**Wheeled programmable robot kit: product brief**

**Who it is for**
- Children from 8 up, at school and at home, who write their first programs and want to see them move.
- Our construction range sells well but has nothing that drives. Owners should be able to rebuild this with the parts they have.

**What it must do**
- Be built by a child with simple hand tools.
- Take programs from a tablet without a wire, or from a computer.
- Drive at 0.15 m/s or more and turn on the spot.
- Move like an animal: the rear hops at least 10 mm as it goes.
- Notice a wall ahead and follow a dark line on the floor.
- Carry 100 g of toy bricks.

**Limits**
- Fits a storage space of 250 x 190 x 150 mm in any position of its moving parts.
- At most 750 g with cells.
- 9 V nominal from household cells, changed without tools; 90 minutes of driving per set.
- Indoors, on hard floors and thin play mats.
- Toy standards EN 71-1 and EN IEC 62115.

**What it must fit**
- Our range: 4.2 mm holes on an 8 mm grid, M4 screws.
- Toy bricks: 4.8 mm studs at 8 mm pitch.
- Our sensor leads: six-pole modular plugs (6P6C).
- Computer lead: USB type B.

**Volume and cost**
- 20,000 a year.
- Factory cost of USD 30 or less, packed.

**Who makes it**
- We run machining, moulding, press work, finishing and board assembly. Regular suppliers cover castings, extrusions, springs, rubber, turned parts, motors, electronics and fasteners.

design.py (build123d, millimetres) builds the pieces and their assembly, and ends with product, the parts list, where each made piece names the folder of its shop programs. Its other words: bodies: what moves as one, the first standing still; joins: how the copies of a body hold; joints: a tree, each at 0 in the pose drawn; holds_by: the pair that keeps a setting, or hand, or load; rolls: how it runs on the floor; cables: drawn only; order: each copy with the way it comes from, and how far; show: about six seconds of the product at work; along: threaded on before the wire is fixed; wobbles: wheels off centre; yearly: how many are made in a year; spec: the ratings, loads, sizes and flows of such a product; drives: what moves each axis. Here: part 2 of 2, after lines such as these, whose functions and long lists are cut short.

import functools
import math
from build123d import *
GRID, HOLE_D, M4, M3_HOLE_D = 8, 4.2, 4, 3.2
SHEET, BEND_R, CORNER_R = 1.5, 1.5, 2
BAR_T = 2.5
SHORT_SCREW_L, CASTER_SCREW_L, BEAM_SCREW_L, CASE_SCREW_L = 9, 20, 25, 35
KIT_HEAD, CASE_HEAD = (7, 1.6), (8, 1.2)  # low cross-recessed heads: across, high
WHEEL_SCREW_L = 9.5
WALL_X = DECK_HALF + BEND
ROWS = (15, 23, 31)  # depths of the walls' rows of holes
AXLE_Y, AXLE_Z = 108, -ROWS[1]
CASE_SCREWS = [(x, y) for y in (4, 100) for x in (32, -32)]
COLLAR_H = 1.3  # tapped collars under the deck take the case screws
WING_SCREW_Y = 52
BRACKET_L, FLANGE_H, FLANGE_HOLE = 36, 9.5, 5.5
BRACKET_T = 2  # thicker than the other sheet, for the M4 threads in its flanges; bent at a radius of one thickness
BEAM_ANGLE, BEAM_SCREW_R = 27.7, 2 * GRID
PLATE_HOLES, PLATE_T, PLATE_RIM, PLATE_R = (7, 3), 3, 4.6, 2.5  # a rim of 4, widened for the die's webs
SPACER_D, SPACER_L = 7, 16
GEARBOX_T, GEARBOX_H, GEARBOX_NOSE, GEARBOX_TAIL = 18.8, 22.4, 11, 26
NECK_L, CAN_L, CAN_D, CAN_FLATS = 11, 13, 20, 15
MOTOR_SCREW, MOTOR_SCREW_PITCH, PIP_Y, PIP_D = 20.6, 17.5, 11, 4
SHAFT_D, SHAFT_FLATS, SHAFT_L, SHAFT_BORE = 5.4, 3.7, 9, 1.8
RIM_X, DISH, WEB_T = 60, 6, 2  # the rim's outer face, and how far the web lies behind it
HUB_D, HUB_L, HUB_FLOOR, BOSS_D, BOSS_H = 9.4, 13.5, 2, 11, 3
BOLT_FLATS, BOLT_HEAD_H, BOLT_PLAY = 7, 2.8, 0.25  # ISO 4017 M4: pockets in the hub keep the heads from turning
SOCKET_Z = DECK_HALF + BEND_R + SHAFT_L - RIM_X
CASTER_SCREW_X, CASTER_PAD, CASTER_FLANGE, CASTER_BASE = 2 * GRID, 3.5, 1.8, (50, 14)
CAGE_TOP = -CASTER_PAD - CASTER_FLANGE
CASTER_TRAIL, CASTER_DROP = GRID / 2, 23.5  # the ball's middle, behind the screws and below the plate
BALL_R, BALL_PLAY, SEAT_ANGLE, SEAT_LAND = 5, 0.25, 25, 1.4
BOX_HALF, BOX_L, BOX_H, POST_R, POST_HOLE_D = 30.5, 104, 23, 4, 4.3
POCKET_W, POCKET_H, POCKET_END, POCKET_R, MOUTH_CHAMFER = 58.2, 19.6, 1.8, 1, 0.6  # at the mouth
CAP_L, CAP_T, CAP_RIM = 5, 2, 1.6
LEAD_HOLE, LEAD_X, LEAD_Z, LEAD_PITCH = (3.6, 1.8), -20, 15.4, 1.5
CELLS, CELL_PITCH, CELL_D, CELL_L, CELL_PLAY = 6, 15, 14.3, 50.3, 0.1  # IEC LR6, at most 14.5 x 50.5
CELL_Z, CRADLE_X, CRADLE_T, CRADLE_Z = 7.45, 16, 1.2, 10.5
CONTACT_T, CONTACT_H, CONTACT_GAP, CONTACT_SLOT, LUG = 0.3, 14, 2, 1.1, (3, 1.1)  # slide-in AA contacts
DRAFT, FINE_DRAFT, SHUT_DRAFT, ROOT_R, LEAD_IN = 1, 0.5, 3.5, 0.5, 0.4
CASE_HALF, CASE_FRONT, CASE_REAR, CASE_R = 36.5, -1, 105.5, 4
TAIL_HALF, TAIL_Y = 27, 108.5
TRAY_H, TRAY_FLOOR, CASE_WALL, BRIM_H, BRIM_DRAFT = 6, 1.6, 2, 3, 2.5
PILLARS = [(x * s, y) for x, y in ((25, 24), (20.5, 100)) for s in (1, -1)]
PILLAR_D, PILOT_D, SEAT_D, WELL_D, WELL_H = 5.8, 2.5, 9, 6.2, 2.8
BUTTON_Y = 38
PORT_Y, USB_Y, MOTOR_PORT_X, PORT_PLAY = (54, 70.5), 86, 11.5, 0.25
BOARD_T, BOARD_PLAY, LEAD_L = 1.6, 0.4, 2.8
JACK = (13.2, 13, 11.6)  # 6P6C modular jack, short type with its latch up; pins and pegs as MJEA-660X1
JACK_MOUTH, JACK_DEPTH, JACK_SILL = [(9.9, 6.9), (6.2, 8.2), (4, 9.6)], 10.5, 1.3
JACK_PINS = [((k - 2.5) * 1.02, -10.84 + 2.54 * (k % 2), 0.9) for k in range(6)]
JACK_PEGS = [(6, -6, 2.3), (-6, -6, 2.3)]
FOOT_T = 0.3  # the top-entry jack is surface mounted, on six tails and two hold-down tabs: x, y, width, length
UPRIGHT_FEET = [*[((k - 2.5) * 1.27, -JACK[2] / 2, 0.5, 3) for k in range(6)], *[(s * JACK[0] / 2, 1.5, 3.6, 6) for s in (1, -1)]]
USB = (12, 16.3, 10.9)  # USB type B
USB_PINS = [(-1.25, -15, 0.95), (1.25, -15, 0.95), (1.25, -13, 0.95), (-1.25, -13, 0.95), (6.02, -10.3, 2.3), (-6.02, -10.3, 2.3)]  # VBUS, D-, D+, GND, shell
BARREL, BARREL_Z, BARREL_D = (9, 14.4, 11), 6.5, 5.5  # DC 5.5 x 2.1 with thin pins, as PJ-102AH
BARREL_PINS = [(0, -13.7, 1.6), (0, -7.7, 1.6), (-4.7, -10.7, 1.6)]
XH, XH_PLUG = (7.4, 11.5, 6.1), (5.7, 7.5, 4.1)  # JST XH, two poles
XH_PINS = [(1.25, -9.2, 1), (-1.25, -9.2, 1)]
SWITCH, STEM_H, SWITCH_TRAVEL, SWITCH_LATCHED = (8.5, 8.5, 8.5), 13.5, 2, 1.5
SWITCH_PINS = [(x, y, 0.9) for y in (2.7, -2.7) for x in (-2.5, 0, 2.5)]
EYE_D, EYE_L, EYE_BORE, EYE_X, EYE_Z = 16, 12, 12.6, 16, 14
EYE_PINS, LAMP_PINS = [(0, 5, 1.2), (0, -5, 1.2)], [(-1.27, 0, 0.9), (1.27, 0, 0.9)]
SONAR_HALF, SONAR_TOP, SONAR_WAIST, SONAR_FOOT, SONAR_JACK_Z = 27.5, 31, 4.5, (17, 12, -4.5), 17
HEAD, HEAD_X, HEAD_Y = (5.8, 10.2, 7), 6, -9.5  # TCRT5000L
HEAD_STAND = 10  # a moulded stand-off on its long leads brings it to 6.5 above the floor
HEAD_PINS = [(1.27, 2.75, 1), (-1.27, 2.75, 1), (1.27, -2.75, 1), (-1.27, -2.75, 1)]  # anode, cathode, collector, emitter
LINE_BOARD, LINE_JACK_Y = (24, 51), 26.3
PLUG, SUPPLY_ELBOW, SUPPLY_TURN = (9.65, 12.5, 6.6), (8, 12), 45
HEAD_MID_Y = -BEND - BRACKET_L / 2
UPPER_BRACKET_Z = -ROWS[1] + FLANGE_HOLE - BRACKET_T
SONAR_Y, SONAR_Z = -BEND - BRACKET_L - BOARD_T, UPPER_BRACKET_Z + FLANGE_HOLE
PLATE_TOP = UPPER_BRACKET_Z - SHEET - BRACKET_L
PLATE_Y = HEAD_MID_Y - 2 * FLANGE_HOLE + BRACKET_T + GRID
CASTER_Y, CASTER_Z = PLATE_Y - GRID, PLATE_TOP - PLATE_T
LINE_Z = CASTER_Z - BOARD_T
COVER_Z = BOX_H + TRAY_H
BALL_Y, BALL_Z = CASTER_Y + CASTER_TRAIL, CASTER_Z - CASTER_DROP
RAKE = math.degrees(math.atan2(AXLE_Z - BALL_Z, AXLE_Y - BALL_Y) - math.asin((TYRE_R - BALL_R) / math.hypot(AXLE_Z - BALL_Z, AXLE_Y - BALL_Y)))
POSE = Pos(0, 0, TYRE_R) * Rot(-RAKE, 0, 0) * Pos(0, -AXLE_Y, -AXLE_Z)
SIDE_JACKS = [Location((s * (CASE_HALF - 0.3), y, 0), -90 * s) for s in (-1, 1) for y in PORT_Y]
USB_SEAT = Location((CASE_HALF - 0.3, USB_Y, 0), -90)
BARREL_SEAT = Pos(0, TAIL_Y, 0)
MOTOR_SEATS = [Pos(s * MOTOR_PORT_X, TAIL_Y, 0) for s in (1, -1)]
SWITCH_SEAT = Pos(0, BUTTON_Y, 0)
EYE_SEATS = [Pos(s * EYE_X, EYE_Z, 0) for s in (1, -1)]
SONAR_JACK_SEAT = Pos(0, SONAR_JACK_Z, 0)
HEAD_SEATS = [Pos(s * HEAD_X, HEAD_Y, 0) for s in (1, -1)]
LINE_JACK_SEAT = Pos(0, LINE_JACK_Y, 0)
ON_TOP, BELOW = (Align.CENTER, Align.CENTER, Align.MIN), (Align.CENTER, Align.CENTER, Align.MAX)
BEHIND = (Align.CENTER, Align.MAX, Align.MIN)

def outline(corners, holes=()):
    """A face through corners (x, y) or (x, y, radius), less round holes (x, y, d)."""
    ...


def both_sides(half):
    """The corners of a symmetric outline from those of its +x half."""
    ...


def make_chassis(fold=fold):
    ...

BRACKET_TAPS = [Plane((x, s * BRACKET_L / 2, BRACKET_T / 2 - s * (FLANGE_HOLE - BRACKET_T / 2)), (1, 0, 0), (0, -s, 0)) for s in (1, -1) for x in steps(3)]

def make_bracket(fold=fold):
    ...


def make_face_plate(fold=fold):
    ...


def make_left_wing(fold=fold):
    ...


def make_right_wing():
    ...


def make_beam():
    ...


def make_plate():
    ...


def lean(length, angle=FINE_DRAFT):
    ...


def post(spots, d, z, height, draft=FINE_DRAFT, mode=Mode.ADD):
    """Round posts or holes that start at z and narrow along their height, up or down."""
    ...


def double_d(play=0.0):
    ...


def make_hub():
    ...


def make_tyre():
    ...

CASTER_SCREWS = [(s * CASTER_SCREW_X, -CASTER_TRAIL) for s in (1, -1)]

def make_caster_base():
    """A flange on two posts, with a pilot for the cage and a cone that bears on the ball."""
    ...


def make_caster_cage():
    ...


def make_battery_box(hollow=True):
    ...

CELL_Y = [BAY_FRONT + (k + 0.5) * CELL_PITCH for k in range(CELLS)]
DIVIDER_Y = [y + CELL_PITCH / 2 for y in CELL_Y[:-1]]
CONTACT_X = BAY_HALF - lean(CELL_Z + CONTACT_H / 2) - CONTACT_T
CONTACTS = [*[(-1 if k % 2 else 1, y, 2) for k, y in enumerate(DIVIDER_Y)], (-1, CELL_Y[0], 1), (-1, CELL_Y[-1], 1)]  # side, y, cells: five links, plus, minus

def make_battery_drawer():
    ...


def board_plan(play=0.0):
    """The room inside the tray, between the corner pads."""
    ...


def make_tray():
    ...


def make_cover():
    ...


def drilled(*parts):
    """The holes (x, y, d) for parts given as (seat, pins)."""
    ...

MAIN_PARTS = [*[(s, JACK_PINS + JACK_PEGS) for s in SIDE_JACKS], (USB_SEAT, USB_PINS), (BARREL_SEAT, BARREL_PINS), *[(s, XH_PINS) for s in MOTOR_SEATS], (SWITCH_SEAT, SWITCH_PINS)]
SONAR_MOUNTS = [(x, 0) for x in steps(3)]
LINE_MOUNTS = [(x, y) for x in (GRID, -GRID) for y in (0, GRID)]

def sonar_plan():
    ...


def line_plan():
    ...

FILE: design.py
def bare_board(plan, holes):
    with BuildPart() as board:
        extrude(plan, BOARD_T)
        for d in sorted({h[2] for h in holes}):
            with Locations(*[h[:2] for h in holes if h[2] == d]):
                Hole(d / 2)
    return board.part


def make_main_board():
    return bare_board(board_plan(BOARD_PLAY), [(*p, M3_HOLE_D) for p in PILLARS] + drilled(*MAIN_PARTS))


def make_sonar_board():
    return bare_board(sonar_plan(), [(*p, HOLE_D) for p in SONAR_MOUNTS] + drilled(*[(s, EYE_PINS + LAMP_PINS) for s in EYE_SEATS]))


def make_line_board():
    return bare_board(line_plan(), [(*p, HOLE_D) for p in LINE_MOUNTS] + drilled(*[(s, HEAD_PINS) for s in HEAD_SEATS], (LINE_JACK_SEAT, JACK_PINS + JACK_PEGS)))


# Bought parts

def leads(pins):
    for x, y, d in pins:
        post([(x, y)], d - 0.2, 0.5, -LEAD_L - 0.5, 0)


def jack_mouth():
    """The opening for a 6P6C plug, which enters along -y; the latch catches behind a lip."""
    with BuildPart() as mouth:
        with Locations((0, 0, JACK_SILL)):
            for width, height in JACK_MOUTH:
                Box(width, JACK_DEPTH, height, align=BEHIND)
        with Locations((0, -1.5, JACK_SILL)):
            Box(JACK_MOUTH[1][0], JACK_DEPTH - 1.5, JACK_MOUTH[2][1], align=BEHIND)
    return mouth.part


def make_side_jack():
    with BuildPart() as jack:
        Box(*JACK, align=BEHIND)
        add(jack_mouth(), mode=Mode.SUBTRACT)
        leads(JACK_PINS + JACK_PEGS)
    return jack.part


UPRIGHT_MOUTH = Location((0, JACK[2] / 2, JACK[1]), (90, 0, 0))


def make_upright_jack():
    with BuildPart() as jack:
        Box(JACK[0], JACK[2], JACK[1], align=ON_TOP)
        add(UPRIGHT_MOUTH * jack_mouth(), mode=Mode.SUBTRACT)
        for x, y, width, length in UPRIGHT_FEET:
            with Locations((x, y)):
                Box(width, length, FOOT_T, align=ON_TOP)
    return jack.part


def make_modular_plug():
    top, catch = JACK_SILL + PLUG[2], JACK_SILL + JACK_MOUTH[1][1]
    with BuildPart() as plug:
        with Locations((0, PLUG[1] - JACK_DEPTH, JACK_SILL)):
            Box(*PLUG, align=BEHIND)
        latch = [(1 - JACK_DEPTH, top), (2.5 - JACK_DEPTH, top), (-1.55, catch - 0.3), (-1.55, catch + 0.5), (1 - JACK_DEPTH, top + 0.5)]
        extrude(Plane.YZ * outline(latch), 3, both=True)
        extrude(Plane.YZ * outline([(-2, catch - 0.3), (4, catch + 0.7), (4, catch + 1.4), (-2, catch + 0.4)]), 1.6, both=True)
    return plug.part


def make_usb_socket():
    with BuildPart() as socket:
        Box(*USB, align=BEHIND)
        extrude(Plane.XZ * outline(both_sides([(4.2, 1.5), (4.2, 7.5), (2.8, 9.3)])), 9, mode=Mode.SUBTRACT)
        with Locations((0, -1, 3.8)):
            Box(5.6, 9, 3.2, align=BEHIND)
        leads(USB_PINS)
    return socket.part


def make_barrel_socket():
    with BuildPart() as socket:
        Box(*BARREL, align=BEHIND)
        with BuildSketch(Plane.XZ):
            with Locations((0, BARREL_Z)):
                Circle(BARREL_D / 2)
                Circle(1, mode=Mode.SUBTRACT)
        extrude(amount=9.5, mode=Mode.SUBTRACT)
        leads(BARREL_PINS)
    return socket.part


def make_barrel_plug():
    with BuildPart() as plug:
        with BuildSketch(Plane.XZ):
            Circle(BARREL_D / 2)
            Circle(1.05, mode=Mode.SUBTRACT)
        extrude(amount=9)
        with BuildSketch(Plane.XZ):
            Circle(4.5)
        extrude(amount=-12)
        with Locations(Location((0, SUPPLY_ELBOW[0], 0), (180, 0, 0))):
            Cone(3.8, 2.6, SUPPLY_ELBOW[1], align=ON_TOP)
    return plug.part


def make_motor_socket():
    with BuildPart() as socket:
        Box(*XH, align=BEHIND)
        with Locations((0, 0, 1)):
            Box(XH_PLUG[0] + 0.1, 5.5, XH_PLUG[2] + 0.1, align=BEHIND, mode=Mode.SUBTRACT)
        with Locations((0, -1.5, 1)):
            Box(3, 2.5, XH[2], align=BEHIND, mode=Mode.SUBTRACT)
        leads(XH_PINS)
    return socket.part


def make_motor_plug():
    top = 1 + XH_PLUG[2]
    with BuildPart() as plug:
        with Locations((0, 2, 1)):
            Box(*XH_PLUG, align=BEHIND)
        extrude(Plane.YZ * outline([(-3.5, top), (-1.55, top), (-1.55, top + 0.5)]), 1.3, both=True)
    return plug.part


def make_switch_body():
    with BuildPart() as body:
        Box(*SWITCH, align=ON_TOP)
        with Locations((0, 0, SWITCH[2] - 1 - 2 - SWITCH_TRAVEL)):
            Box(5.1, 5.1, 2 + SWITCH_TRAVEL, align=ON_TOP, mode=Mode.SUBTRACT)
            Box(3.1, 3.1, SWITCH[2], align=ON_TOP, mode=Mode.SUBTRACT)
        leads(SWITCH_PINS)
    return body.part


def make_switch_stem():
    with BuildPart() as stem:
        with Locations((0, 0, SWITCH[2] - 3)):
            Box(5, 5, 2, align=ON_TOP)
            Box(3, 3, STEM_H - SWITCH[2] + 3, align=ON_TOP)
    return stem.part


def make_transducer():
    with BuildPart() as can:
        Cylinder(EYE_D / 2, EYE_L, align=ON_TOP)
        fillet(can.edges().sort_by(Axis.Z)[-1], 0.6)
        post([(0, 0)], EYE_BORE, EYE_L, -5, 0, Mode.SUBTRACT)
        leads(EYE_PINS + LAMP_PINS)
    return can.part


def make_transducer_screen():
    with BuildPart() as screen:
        with Locations((0, 0, EYE_L - 5)):
            Cylinder(EYE_BORE / 2, 4.4, align=ON_TOP)
        post([(0, 0)], EYE_BORE - 0.8, EYE_L - 0.6, -3, 0, Mode.SUBTRACT)
    return screen.part


def make_line_head():
    with BuildPart() as head:
        Box(HEAD[0] - 1, HEAD[1] - 2, HEAD_STAND, align=ON_TOP)
        with Locations((0, 0, HEAD_STAND)):
            Box(*HEAD, align=ON_TOP)
        post([(0, 2.2), (0, -2.2)], 3, HEAD_STAND + HEAD[2], -1, 0, Mode.SUBTRACT)
        leads(HEAD_PINS)
    return head.part


def can_section(grow=0.0):
    with BuildSketch() as section:
        Circle(CAN_D / 2 + grow)
        Rectangle(2 * CAN_D, CAN_FLATS + 2 * grow, mode=Mode.INTERSECT)
    return section.sketch


def motor_plane(distance):
    """Across the motor, at a distance from the output shaft; its normal points to the can's end."""
    return Plane((0, -distance, -GEARBOX_T / 2), (1, 0, 0), (0, -1, 0))


def make_gearbox():
    with BuildPart() as gearbox:
        extrude(outline(both_sides([(GEARBOX_H / 2, -GEARBOX_TAIL), (GEARBOX_H / 2, GEARBOX_NOSE, 4)])), -GEARBOX_T)
        extrude(motor_plane(GEARBOX_TAIL) * can_section(1.1), NECK_L)
        extrude(Plane.XY.offset(-GEARBOX_T / 2) * outline(both_sides([(2.5, GEARBOX_NOSE), (2.5, GEARBOX_NOSE + 5, 1)]), [(0, GEARBOX_NOSE + 2.7, 2.8)]), 1.3, both=True)
        post([(0, -PIP_Y)], PIP_D, 0, 1.5, 0)
        post([(s * MOTOR_SCREW_PITCH / 2, -MOTOR_SCREW) for s in (1, -1)], M3_HOLE_D, 0, -GEARBOX_T, 0, Mode.SUBTRACT)
        post([(0, 0)], 7.3, 0, 1.5 - GEARBOX_T, 0, Mode.SUBTRACT)
        post([(0, 0)], 16, -1.9, -2.2, 0, Mode.SUBTRACT)
    return gearbox.part


def make_motor_can():
    with BuildPart() as can:
        extrude(motor_plane(GEARBOX_TAIL + NECK_L) * can_section(), CAN_L - 1.5)
        with BuildSketch(motor_plane(GEARBOX_TAIL + NECK_L)):
            Circle(4)
            with Locations((6.5, -4.5), (-6.5, -4.5)):
                Rectangle(2, 0.5)
        extrude(amount=CAN_L)
    return can.part


def make_motor_strap():
    with BuildPart() as strap:
        with Locations((0, -GEARBOX_TAIL - NECK_L, -GEARBOX_T / 2)):
            Box(8, CAN_L + 1, CAN_FLATS + 2, align=(Align.CENTER, Align.MAX, Align.CENTER))
            Box(8, CAN_L, CAN_FLATS, align=(Align.CENTER, Align.MAX, Align.CENTER), mode=Mode.SUBTRACT)
    return strap.part


def make_output_shaft():
    with BuildPart() as shaft:
        post([(0, 0)], 7.2, 1, 0.6 - GEARBOX_T, 0)
        post([(0, 0)], 15.5, -2, -2, 0)
        extrude(double_d(), SHAFT_L)
        post([(0, 0)], SHAFT_BORE, SHAFT_L, -SHAFT_L, 0, Mode.SUBTRACT)
    return shaft.part


def make_contact(cells, sprung=True):
    """A plate that faces -x, with a lance at each corner that grips in its slot; a terminal has a solder lug."""
    width, lance = cells * CELL_PITCH - CONTACT_GAP, CONTACT_SLOT - CONTACT_T + 0.03
    with BuildPart() as contact:
        with BuildSketch(Plane.YZ):
            RectangleRounded(width + 0.04, CONTACT_H, 0.3)
            if cells == 1:
                with Locations((0, CONTACT_H / 2)):
                    Rectangle(LUG[0], 2 * LUG[1])
        extrude(amount=CONTACT_T)
        with GridLocations(0, width - 1, 1, 2), Locations(*[(0, 0, s * (CONTACT_H / 2 - 1)) for s in (1, -1)]):
            Box(lance, 1, 1.4, align=(Align.MAX, Align.CENTER, Align.CENTER))
        if sprung:
            with Locations(Location((0, (1 - cells) * CELL_PITCH / 2, 0), (0, -90, 0))):
                Cone(3.5, 2, 2 * CONTACT_X - CELL_L, align=ON_TOP)
                Cone(3, 1.5, 2 * CONTACT_X - CELL_L, align=ON_TOP, mode=Mode.SUBTRACT)
    return contact.part


def make_tube(outer, inner, length):
    with BuildPart() as tube:
        Cylinder(outer / 2, length, align=ON_TOP)
        Hole(inner / 2)
    return tube.part


def make_cell():
    with BuildPart() as cell:
        Cylinder(CELL_D / 2, CELL_L - 1.2, align=ON_TOP)
        chamfer(cell.edges().filter_by(GeomType.CIRCLE), 0.4)
        Cylinder(2.55, CELL_L, align=ON_TOP)
    return cell.part


def make_screw(d, length, head_d, head_h, point=0.45):
    """A pan head screw with a cross recess."""
    with BuildPart() as screw:
        revolve(Plane.XZ * outline([(0, -length), (max(d / 2 - point, 0.2), -length), (d / 2, point - length), (d / 2, 0), (head_d / 2, 0),
                                    (head_d / 2, head_h, head_h * 0.55), (0, head_h)]), Axis.Z)
        recess = outline(both_sides([(d * 0.12, head_h * 0.3), (d * 0.55, head_h)]))
        for plane in (Plane.XZ, Plane.YZ):
            extrude(plane * recess, d * 0.11, both=True, mode=Mode.SUBTRACT)
    return screw.part


def make_bolt(length):
    with BuildPart() as bolt:
        Cylinder(M4 / 2, length, align=BELOW)
        chamfer(bolt.edges().sort_by(Axis.Z)[0], 0.45)
        with BuildSketch():
            RegularPolygon(BOLT_FLATS / 2, 6, major_radius=False)
        extrude(amount=BOLT_HEAD_H)
    return bolt.part


def make_nut(d, flats, height, overall):
    """A nut, with a nylon insert in a collar if it is taller than its hexagon."""
    collar = [(flats * 0.47, height), (flats * 0.47, overall, 0.6)] if overall > height else []
    with BuildPart() as nut:
        with BuildSketch():
            RegularPolygon(flats / 2, 6, major_radius=False)
        extrude(amount=overall)
        revolve(Plane.XZ * outline([(d / 2, 0), (flats / 2, 0), (flats * 0.6, flats * 0.06), (flats * 0.6, height - flats * 0.06), (flats / 2, height),
                                    *collar, (d / 2, overall)]), Axis.Z, mode=Mode.INTERSECT)
    return nut.part


def make_ball():
    with BuildPart() as ball:
        Sphere(BALL_R)
    return ball.part


# Places in the robot

def at(origin, z=(0, 0, 1), x=None):
    """The place of a piece whose own z axis points along z, in the chassis's frame."""
    return POSE * Plane(origin, x or ((0, 1, 0) if z[0] else (1, 0, 0)), z).location


SIDES, DOWN, FORWARD, REARWARD = (1, -1), (0, 0, -1), (0, -1, 0), (0, 1, 0)
BEAM_WAY = (0, math.cos(math.radians(BEAM_ANGLE)), -math.sin(math.radians(BEAM_ANGLE)))
MOTORS = [at((s * (WALL_X - SHEET), AXLE_Y, AXLE_Z), (s, 0, 0), (0, 0, -s)) for s in SIDES]
SHAFTS = [at((s * (WALL_X - SHEET), AXLE_Y, AXLE_Z), (s, 0, 0), BEAM_WAY) for s in SIDES]
WHEELS = [at((s * RIM_X, AXLE_Y, AXLE_Z), (s, 0, 0), BEAM_WAY) for s in SIDES]
BEAM_BOLTS = [wheel * Pos(s * BEAM_SCREW_R, 0, -DISH) for wheel in WHEELS for s in SIDES]
MOTOR_BOLTS = [motor * Pos(s * MOTOR_SCREW_PITCH / 2, -MOTOR_SCREW, 0) for motor in MOTORS for s in SIDES]
SONAR = at((0, SONAR_Y, SONAR_Z), REARWARD, (-1, 0, 0))
LINE = at((0, PLATE_Y, LINE_Z), x=(-1, 0, 0))
CASTER = at((0, BALL_Y, CASTER_Z))
CONTROLLER = at((0, 0, COVER_Z))
DRAWER = at((0, BOX_L, (BOX_H - POCKET_H) / 2)) * Rot(-FINE_DRAFT, 0, 0)
CELL_SEATS = [DRAWER * Location((0, y, CELL_Z), (0, 90 if k % 2 else -90, 0)) * Pos(0, 0, CONTACT_X - CELL_L) for k, y in enumerate(CELL_Y)]
CONTACT_SEATS = [DRAWER * Location((s * CONTACT_X, y, CELL_Z), (0, 90 - 90 * s, 0) if cells == 2 else (0, 0, 180)) for s, y, cells in CONTACTS]
SUPPLY_PLUG_SEAT = CONTROLLER * BARREL_SEAT * Location((0, 0, BARREL_Z), (0, SUPPLY_TURN, 0))
ON_BOARD, FLIP = Pos(0, 0, BOARD_T), Rot(180, 0, 0)
PLUG_SEATS = [CONTROLLER * SIDE_JACKS[0], CONTROLLER * SIDE_JACKS[1], SONAR * ON_BOARD * SONAR_JACK_SEAT * UPRIGHT_MOUTH, LINE * ON_BOARD * LINE_JACK_SEAT]

if __name__ == "__main__":
    bracket, hub, tyre, beam, side_jack = make_bracket(), make_hub(), make_tyre(), make_beam(), make_side_jack()
    gearbox, motor_can, motor_strap, output_shaft = make_gearbox(), make_motor_can(), make_motor_strap(), make_output_shaft()
    short_screw, caster_screw = make_screw(M4, SHORT_SCREW_L, *KIT_HEAD), make_screw(M4, CASTER_SCREW_L, *KIT_HEAD)
    beam_screw, case_screw = make_bolt(BEAM_SCREW_L), make_screw(M4, CASE_SCREW_L, *CASE_HEAD)
    motor_screw, wheel_screw, tray_screw = make_screw(3, 25, 5.6, 2.4, 0.35), make_screw(2.2, WHEEL_SCREW_L, 4, 1.8, 1.7), make_screw(2.9, 13, 5.5, 2.4, 2.3)
    m4_nut, beam_nut, m3_nut = make_nut(M4, 7, 3.2, 5), make_nut(M4, 7, 3.2, 3.2), make_nut(3, 5.5, 2.4, 4)
    spacer = make_tube(SPACER_D, HOLE_D, SPACER_L)
    cell, cell_link = make_cell(), make_contact(2)
    transducer, screen, line_head = make_transducer(), make_transducer_screen(), make_line_head()
    modular_plug, motor_socket, motor_plug = make_modular_plug(), make_motor_socket(), make_motor_plug()

    assembly = Compound(children=[
        at((0, 0, 0)) * make_chassis(),  # Chassis-1
        at((0, HEAD_MID_Y, UPPER_BRACKET_Z)) * bracket,  # Bracket-1
        at((0, HEAD_MID_Y - FLANGE_HOLE + BRACKET_T, PLATE_TOP + BRACKET_L / 2), FORWARD) * bracket,  # Bracket-2
        at((0, HEAD_MID_Y, UPPER_BRACKET_Z - SHEET)) * make_face_plate(),  # Face plate-1
        at((WALL_X, WING_SCREW_Y - GRID, AXLE_Z)) * make_left_wing(),  # Left wing-1
        at((-WALL_X, WING_SCREW_Y - GRID, AXLE_Z)) * make_right_wing(),  # Right wing-1
        at((0, PLATE_Y, CASTER_Z)) * make_plate(),  # Plate-1
        *[at((s * GRID, -BEND_R, -ROWS[1]), REARWARD) * short_screw for s in SIDES],  # Short screw
        *[at((s * GRID, SONAR_Y, SONAR_Z), FORWARD) * short_screw for s in SIDES],  # Short screw
        *[at((s * GRID, HEAD_MID_Y, UPPER_BRACKET_Z + BRACKET_T)) * short_screw for s in SIDES],  # Short screw
        *[at((s * GRID, PLATE_Y - GRID, LINE_Z), DOWN) * short_screw for s in SIDES],  # Short screw
        *[at((s * (WALL_X + SHEET), WING_SCREW_Y, -z), (s, 0, 0)) * short_screw for s in SIDES for z in ROWS[::2]],  # Short screw
        *[motor * gearbox for motor in MOTORS],  # Gearbox
        *[motor * motor_can for motor in MOTORS],  # Motor can
        *[motor * motor_strap for motor in MOTORS],  # Motor strap
        *[shaft * output_shaft for shaft in SHAFTS],  # Output shaft
        *[bolt * Pos(0, 0, SHEET) * motor_screw for bolt in MOTOR_BOLTS],  # Motor screw
        *[bolt * Pos(0, 0, -GEARBOX_T) * FLIP * m3_nut for bolt in MOTOR_BOLTS],  # Motor nut
        *[wheel * hub for wheel in WHEELS],  # Hub
        *[wheel * tyre for wheel in WHEELS],  # Tyre
        *[wheel * Pos(0, 0, SOCKET_Z + HUB_FLOOR) * wheel_screw for wheel in WHEELS],  # Wheel screw
        *[wheel * Pos(0, 0, SPACER_L - DISH) * beam for wheel in WHEELS],  # Beam
        *[bolt * spacer for bolt in BEAM_BOLTS],  # Long spacer
        *[bolt * Pos(0, 0, -WEB_T) * FLIP * beam_screw for bolt in BEAM_BOLTS],  # Beam screw
        *[bolt * Pos(0, 0, SPACER_L + BAR_T) * beam_nut for bolt in BEAM_BOLTS],  # Beam nut
        CASTER * make_caster_base(),  # Caster base-1
        CASTER * make_caster_cage(),  # Caster cage-1
        CASTER * Pos(0, 0, -CASTER_DROP) * make_ball(),  # Caster ball-1
        *[CASTER * Pos(x, y, CAGE_TOP - CASTER_FLANGE) * FLIP * caster_screw for x, y in CASTER_SCREWS],  # Caster screw
        *[CASTER * Location((x, y, PLATE_T), 30) * m4_nut for x, y in CASTER_SCREWS],  # Nut
        *[at((s * (WALL_X - SHEET), WING_SCREW_Y, -z), (-s, 0, 0), DOWN) * m4_nut for s in SIDES for z in ROWS[::2]],  # Nut
        at((0, 0, 0)) * make_battery_box(),  # Battery box-1
        DRAWER * make_battery_drawer(),  # Battery drawer-1
        *[seat * cell_link for seat in CONTACT_SEATS[:-2]],  # Holder link
        CONTACT_SEATS[-2] * make_contact(1, False),  # Plus terminal-1
        CONTACT_SEATS[-1] * make_contact(1),  # Minus terminal-1
        *[seat * cell for seat in CELL_SEATS],  # Cell
        at((0, 0, BOX_H)) * make_tray(),  # Tray-1
        CONTROLLER * make_cover(),  # Cover-1
        CONTROLLER * Pos(0, 0, -BOARD_T) * make_main_board(),  # Main board-1
        *[at((x, y, BOX_H + WELL_H), DOWN) * tray_screw for x, y in PILLARS],  # Tray screw
        *[CONTROLLER * Pos(x, y, BRIM_H) * case_screw for x, y in CASE_SCREWS],  # Case screw
        *[CONTROLLER * seat * side_jack for seat in SIDE_JACKS[:3]],  # Black jack
        LINE * ON_BOARD * LINE_JACK_SEAT * side_jack,  # Black jack-4
        CONTROLLER * SIDE_JACKS[3] * side_jack,  # Orange jack-1
        CONTROLLER * USB_SEAT * make_usb_socket(),  # USB socket-1
        CONTROLLER * BARREL_SEAT * make_barrel_socket(),  # Supply socket-1
        *[CONTROLLER * seat * motor_socket for seat in MOTOR_SEATS],  # Motor socket
        CONTROLLER * SWITCH_SEAT * make_switch_body(),  # Power switch-1
        CONTROLLER * SWITCH_SEAT * make_switch_stem(),  # Switch stem-1
        SONAR * make_sonar_board(),  # Ultrasonic board-1
        SONAR * ON_BOARD * SONAR_JACK_SEAT * make_upright_jack(),  # Upright jack-1
        *[SONAR * seat * FLIP * transducer for seat in EYE_SEATS],  # Transducer
        *[SONAR * seat * FLIP * screen for seat in EYE_SEATS],  # Transducer screen
        LINE * make_line_board(),  # Line board-1
        *[LINE * seat * FLIP * line_head for seat in HEAD_SEATS],  # Line head
        *[seat * modular_plug for seat in PLUG_SEATS],  # Modular plug
        *[CONTROLLER * seat * motor_plug for seat in MOTOR_SEATS],  # Motor plug
        SUPPLY_PLUG_SEAT * make_barrel_plug(),  # Supply plug-1
    ])


def spot(*point):
    return [round(v, 3) for v in (POSE * Pos(*point)).position]


def way(*vector):
    return [round(v, 5) for v in Vector(*vector).rotate(Axis.X, -RAKE)]


def copies(name, *numbers):
    return [f"{name}-{n}" for n in numbers]


def put(names, direction=None, travel=0):
    return {"put": names, "from": way(*direction), "travel": travel} if direction else {"put": names}


def cable(d, finish, points, start, end):
    """A cable through points in the chassis's frame, which leaves along start and arrives along end."""
    points = [Vector(p) for p in points]
    headings = [Vector(start), *[(b - a).normalized() + (c - b).normalized() for a, b, c in zip(points, points[1:], points[2:])], Vector(end)]
    return {"d": d, "finish": finish, "through": [["frame", spot(*p), way(*h.normalized())] for p, h in zip(points, headings)]}


def flat_cable(stations, start, end):
    """A six-core flat cable through stations (point, the way across it from pole 1 to pole 6)."""
    return [cable(FLAT_T, "#2b2b30 rubber", [Vector(p) + Vector(across).normalized() * k * FLAT_PITCH for p, across in stations], start, end) for k in (-1, 0, 1)]


FLAT_T, FLAT_PITCH, WIRE_D = 2.4, 2, 1.4
PLUG_OUT, PLUG_MID = PLUG[1] - JACK_DEPTH, JACK_SILL + PLUG[2] / 2
PORT_X, PORT_Z = 0.3 - CASE_HALF - PLUG_OUT, COVER_Z + PLUG_MID
SONAR_CABLE = [((PORT_X, PORT_Y[0], PORT_Z), (0, 1, 0)), ((-52, 44, 23), (-0.5, 1, 0.2)), ((-47, 19, 17), (-0.6, 0, 1)), ((-38, -2, 10), (0.5, -0.3, 1)),
               ((-22, -7.5, 4), (0.2, 0.2, 1)), ((-6, -12, 4), (-0.5, -0.6, 0.7)),
               ((0, SONAR_Y + BOARD_T + JACK[1] + PLUG_OUT, SONAR_Z + SONAR_JACK_Z + JACK[2] / 2 - PLUG_MID), (-1, 0, 0))]
LINE_PLUG_Y, LINE_PLUG_Z, LOOP_R = PLATE_Y - LINE_JACK_Y - PLUG_OUT, LINE_Z + BOARD_T + PLUG_MID, 7.5
LINE_CABLE = [((PORT_X, PORT_Y[1], PORT_Z), (0, 1, 0)), ((-53, 66, 23), (0, 1, 0)), ((-55, 56, -8), (0, 1, 0)), ((-53, 48, -36), (0, 1, 0)),
              ((-41, 38, -46), (0.5, 0.8, 0)), ((-30, 12, -44), (0, 0, 1)), ((-21, -22, -42), (-1, 0.4, 0)), ((-10, -39, -41.5), (-1, 0.5, 0)),
              ((-3, LINE_PLUG_Y, LINE_PLUG_Z + 2 * LOOP_R), (-1, 0.3, 0)), ((-0.5, LINE_PLUG_Y - LOOP_R, LINE_PLUG_Z + LOOP_R), (-1, 0, 0)),
              ((0, LINE_PLUG_Y, LINE_PLUG_Z), (-1, 0, 0))]  # it takes a half twist under the chassis
CAN_END_Y = AXLE_Y - GEARBOX_TAIL - NECK_L - CAN_L
# All four motor wires climb at the right rear corner, clear of the drawer's way out
MOTOR_WIRES = [cable(WIRE_D, "black rubber", [
    (s * (WALL_X - SHEET - GEARBOX_T / 2 - 4.5), CAN_END_Y, AXLE_Z + k * 6.5), (s * 22, CAN_END_Y - 8, AXLE_Z + 2 + k * 4.5), (s * 13, CAN_END_Y + 1, -17 + k * 2),
    (s * 4 - 10, 96, -10 + k * 0.8), (s * 1.6 - 30, 121, -6 + k * 0.8), (s * 1.6 - 38, 128 - k * 0.8, 9), (-31, 127 + s * 1.6, 25 + k * 0.8),
    (s * MOTOR_PORT_X - 10, 128 + s * 1.6, COVER_Z + 3 + k * 0.8), (s * MOTOR_PORT_X - k * 1.25, 119, COVER_Z + 3),
    (s * MOTOR_PORT_X - k * 1.25, TAIL_Y + 2, COVER_Z + 3)], FORWARD, FORWARD) for s in SIDES for k in SIDES]
IN_DRAWER, ELBOW_WAY = POSE.inverse() * DRAWER, Vector(0, 0, 1).rotate(Axis.Y, SUPPLY_TURN)
ELBOW_END = Vector(0, TAIL_Y + SUPPLY_ELBOW[0], COVER_Z + BARREL_Z) - ELBOW_WAY * SUPPLY_ELBOW[1]
# The leads run from the terminals' lugs over the cells to the cap, the plus lead through the dividers' eyes; a knot behind the cap takes their pull
SUPPLY_WIRES = [cable(WIRE_D, colour, [
    *[(IN_DRAWER * Pos(x, y, LEAD_Z)).position
      for x, y in ((-CONTACT_X, start), (LEAD_X + k - 2, start + 2), *[(LEAD_X + k, y) for y in (*DIVIDER_Y, -3, CAP_L) if y > start])],
    (LEAD_X - 2 + k, 116, 14.5), (LEAD_X - 1 + k, 122 - k, 13), (-16.5, 122 - k, 18.5), ELBOW_END - ELBOW_WAY * 4 + (0, 1 - k, 0), ELBOW_END + (0, -k, 0)], (1, 0, 0), ELBOW_WAY)
    for k, start, colour in ((LEAD_PITCH / 2, CELL_Y[0], "red rubber"), (-LEAD_PITCH / 2, CELL_Y[-1], "black rubber"))]

UP, LEFT, RIGHT = (0, 0, 1), (1, 0, 0), (-1, 0, 0)
MAIN_SOLDERED = [*copies("Black jack", 1, 2, 3), "Orange jack-1", "USB socket-1", "Supply socket-1", *copies("Motor socket", 1, 2)]
CELL_CONTACTS = [*copies("Holder link", *range(1, 6)), "Plus terminal-1", "Minus terminal-1"]
MOTOR_PARTS = ["Gearbox", "Motor can", "Motor strap", "Output shaft"]
OUTWARD = {1: LEFT, 2: RIGHT}
INWARD = {1: RIGHT, 2: LEFT}


def wheel_body(n):
    return [*[f"{p}-{n}" for p in ("Output shaft", "Hub", "Tyre", "Wheel screw", "Beam")],
            *[c for p in ("Long spacer", "Beam screw", "Beam nut") for c in copies(p, 2 * n - 1, 2 * n)]]


def motor_steps(n):
    return [{"put": [f"{p}-{n}" for p in MOTOR_PARTS], "path": [way(*Vector(INWARD[n]) * 12), way(0, 0, -40)]},
            put(copies("Motor screw", 2 * n - 1, 2 * n), OUTWARD[n], 28), put(copies("Motor nut", 2 * n - 1, 2 * n), INWARD[n], 8)]


def wheel_steps(n):
    pair = (2 * n - 1, 2 * n)
    return [{"group": f"wheel {n}", "steps": [put([f"Hub-{n}"]), put([f"Tyre-{n}"], OUTWARD[n], 20), put(copies("Beam screw", *pair), INWARD[n], 36)]},
            put([f"@wheel {n}"], OUTWARD[n], 20), put([f"Wheel screw-{n}"], OUTWARD[n], 30), put(copies("Long spacer", *pair), OUTWARD[n], 26),
            put([f"Beam-{n}"], OUTWARD[n], 16), put(copies("Beam nut", *pair), OUTWARD[n], 16)]


def kit_screw(length):
    return {"bought": f"cross-recessed wafer head screw M4x{length}", "finish": "zinc steel", "material": "cold-heading steel C10C",
            "threads": [{"male": True, "d": M4, "pitch": 0.7, "from": [0, 0, 0], "to": [0, 0, -length]}]}


# The brackets' flanges are tapped and take no nuts: 2.9 turns of thread yield at about 2 kN (1.55 N m), and the screws are tightened to 0.6 N m.
BRACKET_THREADS = [{"male": False, "d": M4, "pitch": 0.7, "from": list(tap.origin), "to": list(tap.origin + tap.z_dir * BRACKET_T)} for tap in BRACKET_TAPS]
DECK_THREADS = [{"male": False, "d": M4, "pitch": 0.7, "from": [x, y, 0], "to": [x, y, -SHEET - COLLAR_H]} for x, y in CASE_SCREWS]
GREEN, GREY = "#3fa31f anodised aluminium", "#77797d anodised aluminium"
ALUMINIUM = "aluminium 5052-H32"
GEAR_MOTOR = "TT gear motor 6 V 1.2 A, gearbox 180:1"
TRANSDUCER = "ultrasonic transducer 40 kHz, 16 mm, with a lamp inside"  # these glow blue
PUSH_SWITCH = "latching push switch 8.5 x 8.5, 30 V 0.3 A"

product = {
    "name": "Robot kit, animal build",
    "yearly": 20000,
    "pieces": {
        "Chassis": {"folder": "chassis", "material": ALUMINIUM, "finish": GREEN, "threads": DECK_THREADS},
        "Bracket": {"folder": "bracket", "material": ALUMINIUM, "finish": GREEN, "threads": BRACKET_THREADS},
        "Face plate": {"folder": "face_plate", "material": ALUMINIUM, "finish": GREEN},
        "Left wing": {"folder": "left_wing", "material": ALUMINIUM, "finish": GREEN},
        "Right wing": {"folder": "right_wing", "material": ALUMINIUM, "finish": GREEN},
        "Plate": {"folder": "plate", "material": ALUMINIUM, "finish": "#3d4647 anodised aluminium"},
        "Beam": {"folder": "beam", "material": ALUMINIUM, "finish": GREY},
        "Hub": {"folder": "hub", "material": "ABS", "finish": "#dedbd0 plastic"},
        "Tyre": {"folder": "tyre", "material": "rubber NR", "finish": "black rubber"},
        "Caster base": {"folder": "caster_base", "material": "acetal (POM)", "finish": "black plastic"},
        "Caster cage": {"folder": "caster_cage", "material": "acetal (POM)", "finish": "black plastic"},
        "Battery box": {"folder": "battery_box", "material": "ABS", "finish": "#3e3f48 plastic"},
        "Battery drawer": {"folder": "battery_drawer", "material": "ABS", "finish": "#3e3f48 plastic"},
        "Tray": {"folder": "tray", "material": "PC", "finish": "#33240f translucent plastic"},
        "Cover": {"folder": "cover", "material": "PC", "finish": "#58401e translucent plastic"},
        "Main board": {"folder": "main_board", "material": "FR4", "finish": "black plastic"},
        "Ultrasonic board": {"folder": "ultrasonic_board", "material": "FR4", "finish": "black plastic"},
        "Line board": {"folder": "line_board", "material": "FR4", "finish": "black plastic"},
        "Gearbox": {"bought": GEAR_MOTOR, "finish": "#3aa0e0 plastic", "material": "ABS", "grams": 12},
        "Motor can": {"bought": GEAR_MOTOR, "finish": "zinc steel", "material": "steel DC01", "grams": 16},
        "Motor strap": {"bought": GEAR_MOTOR, "finish": "clear", "material": "PVC", "grams": 0.5},
        "Output shaft": {"bought": GEAR_MOTOR, "finish": "white plastic", "material": "acetal (POM)", "grams": 1.5},
        "Holder link": {"bought": "AA battery contact 28 x 14, slide-in, spring and plate", "finish": "nickel", "material": "spring steel", "grams": 1.1},
        "Plus terminal": {"bought": "AA battery contact 13 x 14, slide-in, plate with solder lug", "finish": "nickel", "material": "spring steel", "grams": 0.45},
        "Minus terminal": {"bought": "AA battery contact 13 x 14, slide-in, spring with solder lug", "finish": "nickel", "material": "spring steel", "grams": 0.65},
        "Cell": {"bought": "CELL AA", "grams": 23},
        "Black jack": {"bought": "modular jack 6P6C, side entry, black", "finish": "black plastic", "material": "PBT-GF30", "grams": 2},
        "Orange jack": {"bought": "modular jack 6P6C, side entry, orange", "finish": "#f4500f plastic", "material": "PBT-GF30", "grams": 2},
        "Upright jack": {"bought": "modular jack 6P6C, top entry, surface mount with hold-down tabs", "finish": "black plastic", "material": "PBT-GF30", "grams": 2},
        "USB socket": {"bought": "USB type B socket", "finish": "nickel", "inside": "white plastic", "material": "brass C260", "grams": 3.5},
        "Supply socket": {"bought": "DC socket 5.5 x 2.1, 24 V 5 A", "finish": "black plastic", "material": "PBT-GF30", "grams": 1.5},
        "Motor socket": {"bought": "JST XH socket, 2 poles, 3 A", "finish": "white plastic", "material": "PA6", "grams": 0.3},
        "Power switch": {"bought": PUSH_SWITCH, "finish": "black plastic", "material": "PA6", "grams": 0.7},
        "Switch stem": {"bought": PUSH_SWITCH, "finish": "white plastic", "material": "acetal (POM)", "grams": 0.1},
        "Transducer": {"bought": TRANSDUCER, "finish": "aluminium", "material": "aluminium 1050-H14", "grams": 2},
        "Transducer screen": {"bought": TRANSDUCER, "finish": "black plastic", "material": "ABS", "grams": 0.2},
        "Line head": {"bought": "reflective sensor TCRT5000L on a stand-off", "finish": "black plastic", "material": "PC", "grams": 0.7},
        "Modular plug": {"bought": "modular plug 6P6C on flat cable, wired straight (1:1)", "finish": "clear", "material": "PC", "grams": 1},
        "Motor plug": {"bought": "JST XH plug, 2 poles, 3 A", "finish": "white plastic", "material": "PA6", "grams": 0.2},
        "Supply plug": {"bought": "angled DC plug 5.5 x 2.1, 5 A", "finish": "black plastic", "material": "PVC", "grams": 3},
        "Long spacer": {"bought": f"nylon spacer 4.2 x 7 x {SPACER_L}", "finish": "#e6e0c4 plastic", "material": "PA6", "grams": 0.45},
        "Caster ball": {"bought": f"BALL {2 * BALL_R}"},
        "Short screw": kit_screw(SHORT_SCREW_L),
        "Caster screw": kit_screw(CASTER_SCREW_L),
        "Beam screw": {"bought": f"ISO4017 M4x{BEAM_SCREW_L}"},
        "Case screw": kit_screw(CASE_SCREW_L),
        "Motor screw": {"bought": "ISO7045 M3x25"},
        "Wheel screw": {"bought": "tapping screw ISO 7049 ST2.2 x 9.5", "finish": "zinc steel", "material": "case-hardening steel 16MnCr5",
                        "threads": [{"male": True, "d": 2.2, "pitch": -0.8, "from": [0, 0, 0], "to": [0, 0, -WHEEL_SCREW_L]}]},
        "Tray screw": {"bought": "TAPPING 2.9x13"},
        "Nut": {"bought": "ISO10511 M4"},
        "Beam nut": {"bought": "ISO4032 M4"},
        "Motor nut": {"bought": "ISO10511 M3"},
    },
    "bodies": {"frame": ["Chassis-1"], "left wheel": wheel_body(1), "right wheel": wheel_body(2), "ball": ["Caster ball-1"], "stem": ["Switch stem-1"]},
    "joins": [
        *[[part, "Main board-1", "solder"] for part in (*MAIN_SOLDERED, "Power switch-1")],
        *[[part, "Ultrasonic board-1", "solder"] for part in ("Upright jack-1", *copies("Transducer", 1, 2))],
        *[[part, "Line board-1", "solder"] for part in ("Black jack-4", *copies("Line head", 1, 2))],
        *[[f"Modular plug-{n}", jack, "snap"] for n, jack in enumerate(("Black jack-1", "Black jack-2", "Upright jack-1", "Black jack-4"), 1)],
        *[[f"Motor plug-{n}", f"Motor socket-{n}", "snap"] for n in (1, 2)],
        ["Supply plug-1", "Supply socket-1", "press"],  # the socket's spring contact grips the plug
        *[[f"Tyre-{n}", f"Hub-{n}", "press"] for n in (1, 2)],  # stretched on, and kept by a bead on each side of the rim
        *[[screw, f"Hub-{n}", "press"] for n in (1, 2) for screw in copies("Beam screw", 2 * n - 1, 2 * n)],
        *[[contact, "Battery drawer-1", "press"] for contact in CELL_CONTACTS],
        ["Battery drawer-1", "Battery box-1", "snap"],
    ],
    "joints": [
        {"name": "left wheel", "type": "hinge", "on": "frame", "moves": "left wheel", "at": spot(WALL_X, AXLE_Y, AXLE_Z), "axis": [1, 0, 0]},
        {"name": "right wheel", "type": "hinge", "on": "frame", "moves": "right wheel", "at": spot(-WALL_X, AXLE_Y, AXLE_Z), "axis": [1, 0, 0]},
        {"name": "caster", "type": "ball", "on": "frame", "moves": "ball", "at": spot(0, BALL_Y, BALL_Z), "axis": [1, 0, 0]},
        {"name": "power", "type": "slide", "on": "frame", "moves": "stem", "at": spot(0, BUTTON_Y, COVER_Z + SWITCH[2]), "axis": way(*DOWN), "range": [0, SWITCH_TRAVEL],
         "holds_by": ["Switch stem-1", "Power switch-1"]},
    ],
    # On 6 V each motor stalls at 0.27 N m and 1.2 A, and runs free at 53 rpm; behind its fuse's 0.75 ohm it gives 0.22 at 1 A. Rising onto a beam's tip takes 0.075 N m at first
    # (0.095 with 100 g of bricks), and 0.03 as the root mean square over a turn; cells run down to 7.2 V still give 0.15.
    "drives": [{"joint": joint, "by": [f"Gearbox-{n}", f"Output shaft-{n}"], "rated": 0.075, "peak": 0.22, "speed": 320} for n, joint in ((1, "left wheel"), (2, "right wheel"))],
    # Tyre and beam make a wheel that is not round, 31.5 to 44.1 from its axle: it runs on the tyre and, twice a turn, vaults over a tip of the beam,
    # which lifts the rear in a hop. The wings' tips stand 5.9 off the floor, and 1.8 when one beam alone lifts its side.
    "rolls": {"along": [0, -1, 0], "wheels": [["left wheel", "Tyre-1", "Beam-1"], ["right wheel", "Tyre-2", "Beam-2"], ["caster.turn", "Caster ball-1"]], "wobbles": True},
    # Battery rail, 9 V: six AA cells, the drawer's leads, supply socket, resettable fuse, and two transistors that the power button switches.
    #   It feeds two bridges of four MOSFETs, whose gate networks give 0.15 us of dead time; the pulse width follows the cells' voltage, for 6 V at most.
    #   A stalled motor then takes 1.2 A at most; the board is laid out for 3.6 A, which both would take at the full 9 V.
    #   Each bridge reaches its motor by a resettable fuse (holds 0.5 A, trips at 1 A, which a stalled motor barely passes and on tired cells does not reach; a motor runs on 0.3 A), a motor socket with a suppressor diode, and two wires.
    #   A shunt in each bridge shows the controller its motor's current, so that it can switch off a motor that stays stalled.
    # 5 V rail, 0.25 A, from USB or from a regulator whose input a step-up converter holds at 6.6 V or more, down to 2.5 V on the battery rail;
    #   tired cells (7.2 V, 1.6 ohm) pull that to 4.4 V when both motors start. It feeds controller, USB bridge, lamps, buzzer, and the four ports.
    #   Port 1 feeds and reads the ultrasonic board and port 2 the line board, each by a six-core flat cable that joins like poles (a crossed telephone cord would swap 5 V and ground).
    # 3.3 V rail, 20 mA: the Bluetooth module. There are no brakes, encoders or fans; the power button cuts the drives.
    "cables": [*flat_cable(SONAR_CABLE, RIGHT, FORWARD), *flat_cable(LINE_CABLE, RIGHT, REARWARD), *MOTOR_WIRES, *SUPPLY_WIRES],
    "order": [
        put(["Chassis-1"]),
        {"group": "ultrasonic", "steps": [put(["Ultrasonic board-1"]), put(["Upright jack-1"], REARWARD, 10),
                                          *[put([f"Transducer-{n}", f"Transducer screen-{n}"], FORWARD, 10) for n in (1, 2)]]},
        {"group": "line sensor", "steps": [put(["Line board-1"]), put(["Black jack-4"], UP, 10), put(copies("Line head", 1, 2), DOWN, 10),
                                           put(["Modular plug-4"], FORWARD, 14)]},
        {"group": "caster", "steps": [put(["Caster cage-1"]), put(["Caster ball-1"], UP, 30), put(["Caster base-1"], UP, 15)]},
        {"group": "head", "steps": [
            put(["Bracket-1"]), put(["@ultrasonic"], FORWARD, 20), put(copies("Short screw", 3, 4), FORWARD, 24),
            put(["Face plate-1"], DOWN, 40), put(["Bracket-2"], DOWN, 40), put(copies("Short screw", 5, 6), UP, 40),
            put(["Plate-1"], DOWN, 10), put(["@line sensor"], DOWN, 20), put(copies("Short screw", 7, 8), DOWN, 12),
            put(["@caster"], DOWN, 10), put(copies("Caster screw", 1, 2), DOWN, 24), put(copies("Nut", 1, 2), UP, 12)]},
        put(["@head"], FORWARD, 20), put(copies("Short screw", 1, 2), REARWARD, 12),
        put(["Left wing-1"], LEFT, 10), put(copies("Short screw", 9, 10), LEFT, 12), put(copies("Nut", 3, 4), RIGHT, 10),
        put(["Right wing-1"], RIGHT, 10), put(copies("Short screw", 11, 12), RIGHT, 12), put(copies("Nut", 5, 6), LEFT, 10),
        {"group": "main board", "steps": [put(["Main board-1"]), put(MAIN_SOLDERED, UP, 10), put(["Power switch-1", "Switch stem-1"], UP, 10)]},
        {"group": "controller", "steps": [put(["Tray-1"]), put(["@main board"], UP, 10), put(["Cover-1"], UP, 20), put(copies("Tray screw", 1, 2, 3, 4), DOWN, 18)]},
        put(["Battery box-1"], UP, 10), put(["@controller"], UP, 10), put(copies("Case screw", 1, 2, 3, 4), UP, 45),
        *motor_steps(1), *motor_steps(2),
        {"group": "battery", "steps": [put(["Battery drawer-1"]), put(CELL_CONTACTS, (0, -lean(1), -1), 20), put(copies("Cell", *range(1, CELLS + 1)), (0, -lean(1), -1), 20)]},
        put(["@battery"], (0, 1, -lean(1)), 110),
        *wheel_steps(1), *wheel_steps(2),
        put(copies("Modular plug", 1, 2), RIGHT, 14), {"put": ["Modular plug-3"], "path": [way(0, 12, 0), way(0, 0, 70)]},
        put([*copies("Motor plug", 1, 2), "Supply plug-1"], REARWARD, 12),
    ],
    "show": [{"move": {"power": SWITCH_TRAVEL}, "seconds": 0.3}, {"move": {"power": SWITCH_LATCHED}, "seconds": 0.2}, {"light": True, "seconds": 0.3},
             {"move": {"roll": 300}, "seconds": 3.5}, {"move": {"roll": 0}, "seconds": 3.5}],
    "spec": {"grams": 650, "volts": 9},
}
